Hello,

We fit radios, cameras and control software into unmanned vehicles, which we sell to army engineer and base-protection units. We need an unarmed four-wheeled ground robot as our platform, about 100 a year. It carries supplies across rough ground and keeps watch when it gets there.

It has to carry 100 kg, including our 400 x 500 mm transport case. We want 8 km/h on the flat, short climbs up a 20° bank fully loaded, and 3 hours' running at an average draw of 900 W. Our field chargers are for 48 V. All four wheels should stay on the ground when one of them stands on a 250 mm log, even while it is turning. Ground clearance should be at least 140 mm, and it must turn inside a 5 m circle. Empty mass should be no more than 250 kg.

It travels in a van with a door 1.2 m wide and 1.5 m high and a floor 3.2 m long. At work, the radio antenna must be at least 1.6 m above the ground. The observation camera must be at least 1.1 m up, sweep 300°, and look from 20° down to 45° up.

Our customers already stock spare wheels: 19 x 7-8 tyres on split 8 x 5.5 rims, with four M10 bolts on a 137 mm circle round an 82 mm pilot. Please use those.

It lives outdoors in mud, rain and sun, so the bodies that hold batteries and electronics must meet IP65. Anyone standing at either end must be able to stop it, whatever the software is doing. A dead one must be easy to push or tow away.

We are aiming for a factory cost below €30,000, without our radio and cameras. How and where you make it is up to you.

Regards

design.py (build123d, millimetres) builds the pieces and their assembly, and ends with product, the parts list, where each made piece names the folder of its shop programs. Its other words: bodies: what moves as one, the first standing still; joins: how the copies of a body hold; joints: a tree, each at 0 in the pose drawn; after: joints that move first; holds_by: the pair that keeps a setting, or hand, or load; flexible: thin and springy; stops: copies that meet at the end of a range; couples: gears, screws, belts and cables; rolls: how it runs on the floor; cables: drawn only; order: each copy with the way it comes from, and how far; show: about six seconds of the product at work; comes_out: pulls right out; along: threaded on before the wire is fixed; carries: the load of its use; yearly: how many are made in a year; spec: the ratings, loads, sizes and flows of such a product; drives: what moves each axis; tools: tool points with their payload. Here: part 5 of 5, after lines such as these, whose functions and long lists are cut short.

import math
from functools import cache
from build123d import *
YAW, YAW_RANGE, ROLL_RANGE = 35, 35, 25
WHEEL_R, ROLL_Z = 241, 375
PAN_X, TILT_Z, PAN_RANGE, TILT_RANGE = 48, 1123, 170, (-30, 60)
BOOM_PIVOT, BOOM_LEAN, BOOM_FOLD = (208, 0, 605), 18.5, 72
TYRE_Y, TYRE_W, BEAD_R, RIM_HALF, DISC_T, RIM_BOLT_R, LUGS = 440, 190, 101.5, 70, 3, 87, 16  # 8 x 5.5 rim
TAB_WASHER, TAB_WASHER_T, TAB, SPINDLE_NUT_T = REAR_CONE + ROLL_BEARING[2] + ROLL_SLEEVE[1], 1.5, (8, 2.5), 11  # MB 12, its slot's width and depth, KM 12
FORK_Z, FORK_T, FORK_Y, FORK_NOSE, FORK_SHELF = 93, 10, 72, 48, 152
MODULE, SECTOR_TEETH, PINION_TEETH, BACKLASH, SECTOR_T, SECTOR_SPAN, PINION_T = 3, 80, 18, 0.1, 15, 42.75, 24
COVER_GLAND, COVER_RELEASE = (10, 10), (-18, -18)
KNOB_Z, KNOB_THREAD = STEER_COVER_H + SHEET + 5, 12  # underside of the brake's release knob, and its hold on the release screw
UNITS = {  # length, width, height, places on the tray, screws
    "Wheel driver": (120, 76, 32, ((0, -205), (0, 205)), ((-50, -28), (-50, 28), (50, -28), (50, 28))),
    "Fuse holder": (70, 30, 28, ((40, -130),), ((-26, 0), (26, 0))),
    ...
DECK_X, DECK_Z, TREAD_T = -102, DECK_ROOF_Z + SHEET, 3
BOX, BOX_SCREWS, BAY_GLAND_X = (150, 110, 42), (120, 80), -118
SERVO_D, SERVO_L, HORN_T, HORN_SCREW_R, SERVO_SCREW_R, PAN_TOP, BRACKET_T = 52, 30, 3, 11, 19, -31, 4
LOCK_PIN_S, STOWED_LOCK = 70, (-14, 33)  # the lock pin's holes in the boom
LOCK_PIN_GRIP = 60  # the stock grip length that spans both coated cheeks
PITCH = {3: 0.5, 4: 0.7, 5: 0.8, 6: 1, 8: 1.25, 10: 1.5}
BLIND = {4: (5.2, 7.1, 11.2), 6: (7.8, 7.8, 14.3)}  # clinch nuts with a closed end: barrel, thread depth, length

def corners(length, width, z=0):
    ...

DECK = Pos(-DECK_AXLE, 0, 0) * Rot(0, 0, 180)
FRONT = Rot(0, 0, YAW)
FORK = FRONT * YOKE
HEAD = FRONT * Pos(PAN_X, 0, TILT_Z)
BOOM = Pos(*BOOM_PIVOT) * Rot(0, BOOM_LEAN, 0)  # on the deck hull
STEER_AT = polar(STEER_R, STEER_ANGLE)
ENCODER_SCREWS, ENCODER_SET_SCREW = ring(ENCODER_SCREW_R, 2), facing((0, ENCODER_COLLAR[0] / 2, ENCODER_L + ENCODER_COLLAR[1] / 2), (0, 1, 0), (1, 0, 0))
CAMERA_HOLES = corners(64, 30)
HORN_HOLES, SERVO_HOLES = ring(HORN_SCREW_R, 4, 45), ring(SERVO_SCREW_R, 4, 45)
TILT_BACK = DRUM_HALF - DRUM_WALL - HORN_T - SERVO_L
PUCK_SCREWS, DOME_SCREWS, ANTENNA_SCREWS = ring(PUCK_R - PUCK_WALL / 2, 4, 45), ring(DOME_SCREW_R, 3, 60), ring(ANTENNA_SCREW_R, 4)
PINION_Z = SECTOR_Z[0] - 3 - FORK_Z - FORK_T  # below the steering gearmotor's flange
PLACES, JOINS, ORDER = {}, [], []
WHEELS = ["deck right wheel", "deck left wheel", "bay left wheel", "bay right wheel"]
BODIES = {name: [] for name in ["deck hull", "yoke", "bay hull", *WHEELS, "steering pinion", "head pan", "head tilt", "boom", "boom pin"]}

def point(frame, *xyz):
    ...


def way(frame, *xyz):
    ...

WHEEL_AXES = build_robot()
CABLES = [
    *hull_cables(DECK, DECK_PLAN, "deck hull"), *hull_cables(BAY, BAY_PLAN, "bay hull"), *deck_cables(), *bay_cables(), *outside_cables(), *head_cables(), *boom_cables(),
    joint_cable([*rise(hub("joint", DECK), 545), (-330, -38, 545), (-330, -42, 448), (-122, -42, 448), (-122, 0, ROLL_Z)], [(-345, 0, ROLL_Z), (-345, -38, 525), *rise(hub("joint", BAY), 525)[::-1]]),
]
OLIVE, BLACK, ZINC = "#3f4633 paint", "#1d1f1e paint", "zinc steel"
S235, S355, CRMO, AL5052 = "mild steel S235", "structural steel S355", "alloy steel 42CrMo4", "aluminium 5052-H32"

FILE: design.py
MADE = {  # material and finish: pieces
    (S235, OLIVE): ["Deck near side", "Deck far side", "Bay near side", "Bay far side", "Deck belly", "Bay belly", "Deck end wall", "Bay end wall", "Deck inner wall", "Bay inner wall", "Deck rim", "Bay rim",
                    "Deck roof", "Deck gable", "Deck tail", "Bay roof", "Hood", "Hood front", "Bay gable", "Bay nose", "Foot doubler", "Keeper", "Battery tray", "Deck bearer",
                    "Deck stringer", "Bay stringer", "Lid stringer", "Tow stringer", "Lid stop", "Lid pin", "Steering cover", "Steering cover top", "Steering cover foot",
                    "Rail side", "Rail head", "Rail tail", "Side tube", "Corner tube", "Rising tube", "Top tube", "Cage side bar", "Cage end bar", "Cage crossbar", "Cage stay", "Cage brace",
                    "Cage apron", "Cage skirt", "Cage plate", "Guard rod", "Cage post", "Cage tab", "Plug hood"],
    (S235, BLACK): ["Plug panel", "Mast", "Mast plate", "Conduit", "Foot plate", "Boom cheek", "Stop bar"],
    (S235, ZINC): ["Battery strap"],
    (S355, OLIVE): ["Axle plate", "Deck bulkhead", "Bay bulkhead", "Buffer lug", "Tow backing", "Fork back", "Lower fork plate", "Upper fork plate", "Fork web", "Stop pad"],
    (S355, BLACK): ["Yoke back", "Lower arm", "Upper arm", "Yoke cheek", "Spindle", "Handle", "Tow plate", "Tow eye", "Pin boss", "Stop block"],
    (CRMO, "blackened steel"): ["Wheel shaft", "Sector"],
    ("case-hardening steel 16MnCr5", "blackened steel"): ["Pinion"],
    ("steel C45", "blackened steel"): ["Coupling", "Bearing spacer"],
    ("stainless steel 304", "stainless steel"): ["Yaw shim", "Boom bush"],
    ("stainless steel 420", "stainless steel"): ["Seal sleeve", "Roll sleeve", "Yaw pin"],
    ("aluminium 7075-T6", "black anodised aluminium"): ["Hub"],
    ("aluminium 6061-T6", "black anodised aluminium"): ["Roll housing", "Yaw cap", "Neck"],
    ("aluminium A356", "black paint"): ["Axle housing"],
    ("aluminium 6061-T6", "aluminium"): ["Outer spacer", "Magnet holder"],
    (AL5052, "aluminium"): ["Tread plate", "Servo bracket"],
    (AL5052, "black anodised aluminium"): ["Electronics tray"],
    (AL5052, "#6d757c paint"): ["Equipment cover"],
    (AL5052, BLACK): ["Lower boom", "Upper boom", "Lower back", "Upper back"],
    ("aluminium 6061-T6", BLACK): ["Heel block"],
    (AL5052, "#2c302b paint"): ["Drum", "Drum end", "Drum ring", "Drum cap", "Tip plate"],
    ("acetal (POM)", "#2c302b plastic"): ["Boom housing"],
    ("PA12", "#2c302b paint"): ["Camera box", "Side plate", "Boom cap"],
    ("PA12", BLACK): ["Saddle"],
    ("PA12", OLIVE): ["Pinion guard"],
    ("felt", "grey felt"): ["Sector wiper"],
    ("phenolic laminate", "#5a3a22 plastic"): ["Friction washer"],
    ("foam", "black foam"): ["Deck gasket", "Bay gasket", "Battery pad"],
    ("FR4", "green plastic"): ["Controller board"],
}
STANDARD = {
    "Handle screw, thread lock": "ISO7380 M6x12", "Tow bolt, thread lock": "ISO4017 M8x20", "Gearbox screw, thread lock": "ISO4762 M6x20", "Axle screw, thread lock": "ISO4762 M8x20", "Rim bolt": "ISO4017 M8x16", "Wheel bolt, thread lock": "ISO4017 M10x25",
    "Roll flange bolt, thread lock": "ISO4017 M10x25", "Sector screw, thread lock": "ISO7380 M8x25", "Roll encoder screw, thread lock": "ISO4762 M4x8", "Fork screw, thread lock": "ISO4762 M10x25", "Yaw cap screw, thread lock": "ISO4762 M6x16",
    "Yaw encoder screw, thread lock": "ISO4762 M3x16", "Steering motor screw, thread lock": "ISO4762 M6x16", "Pinion screw, thread lock": "ISO4762 M6x16", "Steering cover screw, thread lock": "ISO4762 M5x20", "Frame screw, thread lock": "ISO7380 M6x10",
    "Gear case screw, thread lock": "ISO4762 M5x16", "Board screw, nylon patch": "ISO4762 M3x10", "Unit screw, nylon patch": "ISO7380 M4x10", "Cover screw, thread lock": "ISO7380 M4x8", "Deck screw": "ISO7380 M5x14", "Cage screw": "ISO7380 M5x10", "Foot screw, thread lock": "ISO4762 M8x16",
    "Tip screw": "ISO7380 M5x16", "Boom bolt": "ISO4017 M10x80", "Servo screw, thread lock": "ISO4762 M3x10", "Neck screw, thread lock": "ISO4762 M4x50", "Head screw, thread lock": "ISO4762 M4x12",
    "Set screw, thread lock": "ISO4026 M6x6", "Tapping screw": "TAPPING 3.5x13", "Saddle screw": "TAPPING 3.5x9.5", "Rivet": "RIVET 5x4", "Dowel": "ISO2338 8x20", "Stop pin": "ISO2338 10x60", "Standoff": "STANDOFF M3x10", "Gland": "GLAND M16",
    "Lock nut M20": "ISO10511 M20x1.5", "O-ring": "ORING 112x2.5", "Insert": "INSERT M5x8", "Nipple insert": "INSERT M6x8", "Clinch nut M6": "CLINCH M6", "Yaw bearing inner ring": "BEARING 6205", "Yaw bearing outer ring": "BEARING 6205",
    **{f"Lock nut M{d}": f"ISO10511 M{d}" for d in (5, 8, 10)},
}
FINISHES = {"ISO4762": {"finish": "black zinc flake"}, "ISO7380": {"finish": "black zinc flake"}, "ISO4017": {"finish": "zinc flake"}, "ISO2338": {"finish": "stainless steel"}}
BRIGHT = {"Bright screw M6, thread lock": "ISO7380 M6x12", "Drum cap screw, thread lock": "ISO7380 M4x10", "Earth screw, thread lock": "ISO7380 M4x8"}


def thread(d, pitch, z0, z1, male=False, at=(0, 0)):
    return {"male": male, "d": d, "pitch": pitch, "from": [*at, z0], "to": [*at, z1]}


def tapped(d, places, z0, z1):
    return [thread(d, PITCH[d], z0, z1, at=point(place, 0, 0, 0)[:2]) for place in places]


def bought(name, finish, material, grams, threads=None, **more):
    return {"bought": name, "finish": finish, "material": material, "grams": grams, **({"threads": threads} if threads else {}), **more}


def on_tray(piece, name, finish, grams):
    return bought(name, finish, "aluminium", grams, tapped(4, [Pos(*at) for at in UNITS[piece][4]], 0, 8))


def in_panel(name, finish, grams, d, length, material="PA6"):
    return bought(name, finish, material, grams, [thread(d, 1.5, 0, -length, True)])


WHEEL_GEARMOTOR = "gearmotor 64 N m at 100 rpm: brushless servo motor 48 V 750 W, planetary gearbox 30:1, Hall sensors, encoder, spring-applied brake 5 N m with release lever"
STEERING_GEARMOTOR = ("gearmotor 88 N m at 37 rpm, 150 N m peak, IP65: brushless servo motor 48 V 400 W, planetary gearbox 80:1 with taper roller bearings for 6 kN radial load "
                      "and splined shaft ISO 14 6 x 18 x 22, encoder, spring-applied brake 1.3 N m with long release screw M6")
SERVO = "sealed geared servo actuator 12 V 2.5 N m with output bearing and absolute encoder, CAN"
RING_ENCODER = "hollow-shaft absolute encoder 5 V 13 bit, bore 50, with its own bearings and spring tether"
BOUGHT = {
    "Tyre": bought("knobbed tyre 19 x 7-8 with inner tube", "#1c1a19 rubber", "rubber NR", 4300),
    "Tyre valve": bought("bent valve stem TR87 of the inner tube", "black rubber", "rubber EPDM", 15),
    "Hub cap": bought("rubber dust cap 66", "black rubber", "rubber EPDM", 35),
    "Outer rim": bought("split rim 8 x 5.5, outer half, 4 x 137", "#4a4a44 paint", "steel", 1150),
    "Inner rim": bought("split rim 8 x 5.5, inner half, 4 x 137", "#4a4a44 paint", "steel", 2250),
    "Wheel gearmotor": bought(WHEEL_GEARMOTOR, "black paint", "aluminium", 5200),
    "Wheel gearmotor shaft": bought(WHEEL_GEARMOTOR, "steel", "steel", 300),
    "Steering gearmotor": bought(STEERING_GEARMOTOR, "black paint", "aluminium", 3700, [thread(6, 1, KNOB_Z, KNOB_Z + KNOB_THREAD, True, COVER_RELEASE)]),
    "Steering gearmotor shaft": bought(STEERING_GEARMOTOR, "steel", "steel", 200, [thread(6, 1, PINION_Z + 0.5, PINION_Z + 16.5)]),
    "Head servo": bought(SERVO, "black paint", "aluminium", 210, tapped(3, SERVO_HOLES, 0, 7)),
    "Head servo horn": bought(SERVO, "aluminium", "aluminium", 30, tapped(4, HORN_HOLES, SERVO_L + HORN_T, SERVO_L + HORN_T - 8)),
    "Wheel bearing inner ring": bought("ball bearing 6206-2RS 30 x 62 x 16", "steel", "steel", 65),
    "Wheel bearing outer ring": bought("ball bearing 6206-2RS 30 x 62 x 16", "steel", "steel", 135),
    "Roll bearing cone": bought("taper roller bearing 32012 X 60 x 95 x 23", "steel", "steel", 380),
    "Roll bearing cup": bought("taper roller bearing 32012 X 60 x 95 x 23", "steel", "steel", 210),
    "Wheel circlip": bought("circlip DIN 472 62 x 2", "blackened steel", "spring steel", 11, flexible=True),
    "Roll circlip": bought("circlip DIN 472 95 x 3", "blackened steel", "spring steel", 40, flexible=True),
    "Wheel seal": bought("double-lip shaft seal 42 x 62 x 8", "black rubber", "rubber NBR", 22),
    "Roll seal": bought("double-lip shaft seal 75 x 95 x 10", "black rubber", "rubber NBR", 45),
    "Key": bought("parallel key DIN 6885 A 8 x 7 x 28", "steel", "steel C45", 12),
    "Hub washer": bought("hardened washer DIN 6340 21 x 50 x 6", "zinc flake", "steel C45", 76),
    "Spindle nut": bought("locknut KM 12 M60 x 2", "blackened steel", "steel", 170, [thread(60, 2, 0, SPINDLE_NUT_T)]),
    "Tab washer": bought("tab washer MB 12", "steel", "steel", 25),
    "Yaw seal": bought("double-lip shaft seal 35 x 52 x 7", "black rubber", "rubber NBR", 14),
    "Disc spring": bought("disc spring 28 x 10.2 x 1.5, 2.2 high when free, 2.6 kN as fitted", "zinc flake", "spring steel", 6),
    "Bearer washer": bought("large washer ISO 7093 M6", "zinc flake", "steel", 3),
    **{f"Blind nut M{d}": bought(f"self-clinching nut M{d} with closed end", ZINC, "steel", d - 2, [thread(d, PITCH[d], -1.4, BLIND[d][1] - 1.4)]) for d in BLIND},
    "Sealing screw M4, thread lock": bought("button head screw M4 x 8 with O-ring under its head", "black zinc flake", "steel", 1.5, [thread(4, PITCH[4], 0, -8, True)]),
    "Encoder magnet": bought("disc magnet 6 x 3, N42, magnetised across its diameter", "nickel", "neodymium magnet", 0.6),
    "Pinion washer": bought("shaft end washer 6.4 x 24 x 2", ZINC, "steel", 7),
    "Grease nipple": bought("grease nipple DIN 71412 A M6", ZINC, "steel", 3, [thread(6, 1, 0, -6, True)]),
    "Buffer": bought("polyurethane buffer 25 x 15 with M6 stud", "black rubber", "rubber PU", 18, [thread(6, 1, 0, -10, True)]),
    "Drain plug": bought("blanking grommet 14", "black rubber", "rubber EPDM", 2),
    "Release grommet": bought("cable grommet 14, bore 6", "black rubber", "rubber EPDM", 1),
    "Release knob": bought("star knob 32 with blind thread M6", "#c0281e plastic", "PA6", 20, [thread(6, 1, 0, KNOB_THREAD)]),
    "Spindle grommet": bought("cable grommet 35, bore 11", "black rubber", "rubber EPDM", 15),
    "Lead grommet": bought("cable grommet 14, bore 11", "black rubber", "rubber EPDM", 1),
    "Boom grommet": bought("cable grommet 14, bore 7", "black rubber", "rubber EPDM", 1),
    "Conduit grommet": bought("cable grommet 38 for 7 mm cable", "black rubber", "rubber EPDM", 16),
    "Joint gland": in_panel("cable gland M25 x 1.5 for 9 to 17", "black plastic", 25, 25, 10),
    "Steering gland": in_panel("cable gland M20 x 1.5 for 7 to 13", "black plastic", 12, 20, 9),
    "Brake release": in_panel("sealed turn-to-lock pull handle M16 for a Bowden cable, with switch 12 V 2 A, normally closed", "#c0281e plastic", 160, 16, 34),
    "Latch": bought("adjustable over-centre toggle latch with bail and safety catch", "#55594f paint", "steel", 70),
    "Lock pin": bought(f"ball-lock pin 8 x {LOCK_PIN_GRIP}", "stainless steel", "stainless steel 304", 45),  # its balls, which catch behind the far cheek, are not drawn
    "Vent": in_panel("membrane vent M12 x 1.5", "black plastic", 3, 12, 10),
    **{name: in_panel("keyed circular plug in its panel socket with potted back, M16, 8 poles, IP67: 12 V and data", "#27469c plastic", 18, 16, 14) for name in ("Plug", "Link plug")},
    "Encoder plug": in_panel("circular plug in its panel socket, M12, 3 poles, IP67: 5 V sensor", "#27469c plastic", 10, 12, 14),
    "Steering plug": in_panel("hybrid servo plug in its panel socket, M20, IP67: 4 poles of 20 A and 9 for brake and signals", "#27469c plastic", 40, 20, 14),
    **{name: in_panel("touch-proof charging socket with cap, M22, 2 poles, 60 V 16 A, IP67", f"{colour} plastic", 25, 22, 14) for name, colour in (("Capped socket", "#3a3a3e"), ("Deck socket", "#27469c"))},
    "Service socket": in_panel("X-coded network socket with cap, M12, IP67", "#3a3a3e plastic", 10, 12, 14),
    "Blanking plug": in_panel("blanking plug M16 x 1.5, IP67", "#3a3a3e plastic", 5, 16, 14),
    "Spare socket": in_panel("circular panel socket with cap and potted back, M16, 5 poles, IP67: programming and camera service", "#27469c plastic", 14, 16, 14),
    "Lamp": in_panel("indicator lamp 12 V 0.2 W, M12", "#c0281e plastic", 8, 12, 16),
    "Stop button": in_panel("latching emergency stop button 22 mm, normally closed, 12 V 5 A", "#c0281e plastic", 45, 22, 36),
    "Key switch": in_panel("key switch 60 V 10 A, IP67", "black plastic", 120, 22, 34),
    "Driving camera": in_panel("driving camera 12 V 2 W, IP67", "black plastic", 60, 16, 18, "aluminium"),
    **{f"Panel nut M{d}": bought(f"panel locknut M{d} x 1.5", "black plastic", "PA6", 2, [thread(d, 1.5, 0, 5)]) for d in (12, 16, 20, 22)},
    "Roll encoder": bought(RING_ENCODER, "black anodised aluminium", "aluminium", 200),
    "Roll encoder rotor": bought(RING_ENCODER, "aluminium", "aluminium", 90, [{"male": False, "d": 6, "pitch": 1, "from": point(ENCODER_SET_SCREW, 0, 0, 0), "to": point(ENCODER_SET_SCREW, 0, 0, -6)}]),
    "Yaw encoder": bought("touchless absolute magnetic encoder 5 V 13 bit, IP67", "black plastic", "PA6", 40),
    "Battery": bought("lithium-ion battery 48 V 50 Ah, 13 x 10 cells 21700, with management board on CAN, protection and thermistor", "#2a5db0 plastic", "ABS", 15800),
    "Wheel driver": on_tray("Wheel driver", "brushless motor driver 48 V 20 A, 40 A peak, with safe torque off, separately fed brake output, isolated CAN", "black anodised aluminium", 350),
    "Steering driver": on_tray("Steering driver", "brushless motor driver 48 V 10 A, 20 A peak, with safe torque off, separately fed brake output, isolated CAN", "black anodised aluminium", 220),
    "Fuse holder": on_tray("Fuse holder", "fuse holder 58 V with minus stud: fuses 100 A and 15 A, self-resetting breaker 5 A", "black plastic", 70),
    "Contactor": on_tray("Contactor", "contactor 48 V 100 A with precharge and mirror contact, coil 12 V 4 W", "black plastic", 200),
    "Stop relay": on_tray("Stop relay", "force-guided relay module, 4 NO and 2 NC contacts 60 V 6 A, coil 12 V 0.5 W", "#d9b515 plastic", 80),
    "Brake chopper": on_tray("Brake chopper", "brake chopper 56 V with resistor 2.6 ohm for 24 kJ and thermal switch", "aluminium", 450),
    "Busbar": on_tray("Busbar", "two-pole fused busbar 48 V 150 A", "#c0281e plastic", 150),
    "Converter": on_tray("Converter", "isolated DC-DC converter 48 V to 12 V 120 W", "aluminium", 200),
    "Terminal block": on_tray("Terminal block", "pluggable terminal block 12 V 10 A", "#8a8d8f plastic", 90),
    "Network switch": on_tray("Network switch", "8-port network switch 12 V 8 A with power on its ports and CAN gateway", "black anodised aluminium", 160),
    "Video computer": bought("sealed video computer 12 V 20 W with inertial unit", "black anodised aluminium", "aluminium", 650, tapped(4, corners(*BOX_SCREWS), 0, 8)),
    "Modem": bought("sealed modem and video encoder 12 V 12 W", "black anodised aluminium", "aluminium", 550, tapped(4, corners(*BOX_SCREWS), 0, 8)),

    "Head camera": bought("sealed day and thermal camera 12 V 5 W", "black plastic", "aluminium", 240, tapped(4, CAMERA_HOLES, 0, 8)),
    "Dome camera": bought("sealed dome camera 12 V 4 W", "#4a4f55 plastic", "PC", 320, tapped(4, DOME_SCREWS, 0, -8)),
    "Radio head": bought("sealed radio head with antenna, position receiver and camera hub 12 V 14 W", "white plastic", "ASA", 260, tapped(4, ANTENNA_SCREWS, 0, 8)),
    "Rear camera": bought("sealed reversing camera 12 V 2 W", "black plastic", "aluminium", 90),
}
WHEEL_JOINTS = [{"name": wheel, "type": "hinge", "on": f"{wheel.split()[0]} hull", "moves": wheel, "at": point(axle, 0, 0, TYRE_Y), "axis": way(FRONT if wheel.startswith("bay") else Pos(), 0, 1, 0)}
                for wheel, axle in zip(WHEELS, WHEEL_AXES)]

product = {
    "name": "Articulated four-wheel ground robot",
    "yearly": 100,
    "pieces": {
        **{name: {"folder": name.lower().replace(" ", "_"), "material": material, "finish": finish} for (material, finish), names in MADE.items() for name in names},
        "Drum shutter": {"folder": "drum_shutter", "material": "PA12", "finish": "#2c302b plastic", "flexible": True},
        **{name: {"bought": size, **FINISHES.get(size.split()[0], {})} for name, size in STANDARD.items()},
        **{name: {"bought": size, "finish": "zinc flake"} for name, size in BRIGHT.items()},
        **BOUGHT,
    },
    "bodies": BODIES,
    "joins": JOINS,
    "joints": [
        {"name": "twist", "type": "hinge", "on": "deck hull", "moves": "yoke", "at": [0, 0, ROLL_Z], "axis": [1, 0, 0], "range": [-ROLL_RANGE, ROLL_RANGE], "holds_by": "load"},  # the ground turns it, through the wheels
        {"name": "yaw", "type": "hinge", "on": "yoke", "moves": "bay hull", "at": [0, 0, ROLL_Z], "axis": [0, 0, 1], "range": [-YAW_RANGE - YAW, YAW_RANGE - YAW]},
        {"name": "steering pinion", "type": "hinge", "on": "bay hull", "moves": "steering pinion", "at": point(FORK, *STEER_AT, FORK_Z), "axis": [0, 0, 1]},
        *WHEEL_JOINTS,
        {"name": "pan", "type": "hinge", "on": "bay hull", "moves": "head pan", "at": point(HEAD, 0, 0, PAN_TOP - SERVO_L), "axis": [0, 0, 1], "range": [-PAN_RANGE, PAN_RANGE]},
        {"name": "tilt", "type": "hinge", "on": "head pan", "moves": "head tilt", "at": point(HEAD, TILT_BACK + SERVO_L, 0, 0), "axis": way(HEAD, 1, 0, 0), "range": list(TILT_RANGE)},
        {"name": "boom pin", "type": "slide", "on": "deck hull", "moves": "boom pin", "at": point(DECK * BOOM, 0, 0, LOCK_PIN_S), "axis": [0, 1, 0], "range": [0, 70], "comes_out": True},
        {"name": "boom fold", "type": "hinge", "on": "deck hull", "moves": "boom", "at": point(DECK, *BOOM_PIVOT), "axis": [0, -1, 0], "range": [0, BOOM_FOLD], "after": {"boom pin": 70},
         "holds_by": ["Lock pin-1", "Heel block-1"]},  # folded, the pin goes into the second pair of holes; in between, the friction washers hold it
    ],
    "stops": [
        {"joint": "twist", "at": -ROLL_RANGE, "between": ["Yoke back-1", "Buffer-2"]},
        {"joint": "twist", "at": ROLL_RANGE, "between": ["Yoke back-1", "Buffer-1"]},
        {"joint": "boom fold", "at": 0, "between": ["Lower boom-1", "Stop pin-1"]},
        {"joint": "boom fold", "at": BOOM_FOLD, "between": ["Heel block-1", "Stop bar-1"]},
        {"joint": "boom pin", "at": 0, "between": ["Lock pin-1", "Boom cheek-2"]},
    ],
    "couples": [{"follows": "steering pinion", "drive": "yaw", "ratio": SECTOR_TEETH / PINION_TEETH, "between": ["Pinion-1", "Sector-1"]}],
    "drives": [
        *({"joint": wheel, "by": [f"Wheel gearmotor-{k}", f"Wheel gearmotor shaft-{k}"], "rated": 64, "peak": 130, "speed": 600, "brake": True} for k, wheel in enumerate(WHEELS, 1)),
        {"joint": "yaw", "by": ["Steering gearmotor-1", "Steering gearmotor shaft-1"], "rated": 370, "peak": 630, "speed": 20, "brake": True},
        {"joint": "pan", "by": ["Head servo horn-1", "Head servo-1"], "rated": 2.5, "peak": 5, "speed": 60},
        {"joint": "tilt", "by": ["Head servo-2", "Head servo horn-2"], "rated": 2.5, "peak": 5, "speed": 60},
    ],
    "rolls": {"along": [1, 0, 0], "wheels": [[wheel, f"Tyre-{k}"] for k, wheel in enumerate(WHEELS, 1)]},
    "tools": [{"on": "Tread plate-1", "at": point(DECK, DECK_X, 0, DECK_Z + TREAD_T), "payload_kg": 100}],
    "carries": [{"on": ["Tread plate-1"], "newtons": 1000}],
    "cables": CABLES,
    "order": ORDER,
    "show": [
        {"move": {"yaw": -YAW, "pan": -90}, "seconds": 1.5},
        {"move": {"roll": 700, "tilt": 30}, "seconds": 1.5},
        {"move": {"yaw": -YAW - YAW_RANGE, "pan": 90, "tilt": -20}, "seconds": 1.6},
        {"move": {"yaw": 0, "pan": 0, "tilt": 0}, "seconds": 1.6},
    ],
    # The IP number is that of the hulls; the head's drum is shuttered and drains below, the boom is latticed, and what they carry is sealed by itself
    "spec": {"grams": 241000, "volts": 48, "watts": 900, "run_hours": 3, "ip": 65, "use": "vehicle, outdoor"},
}
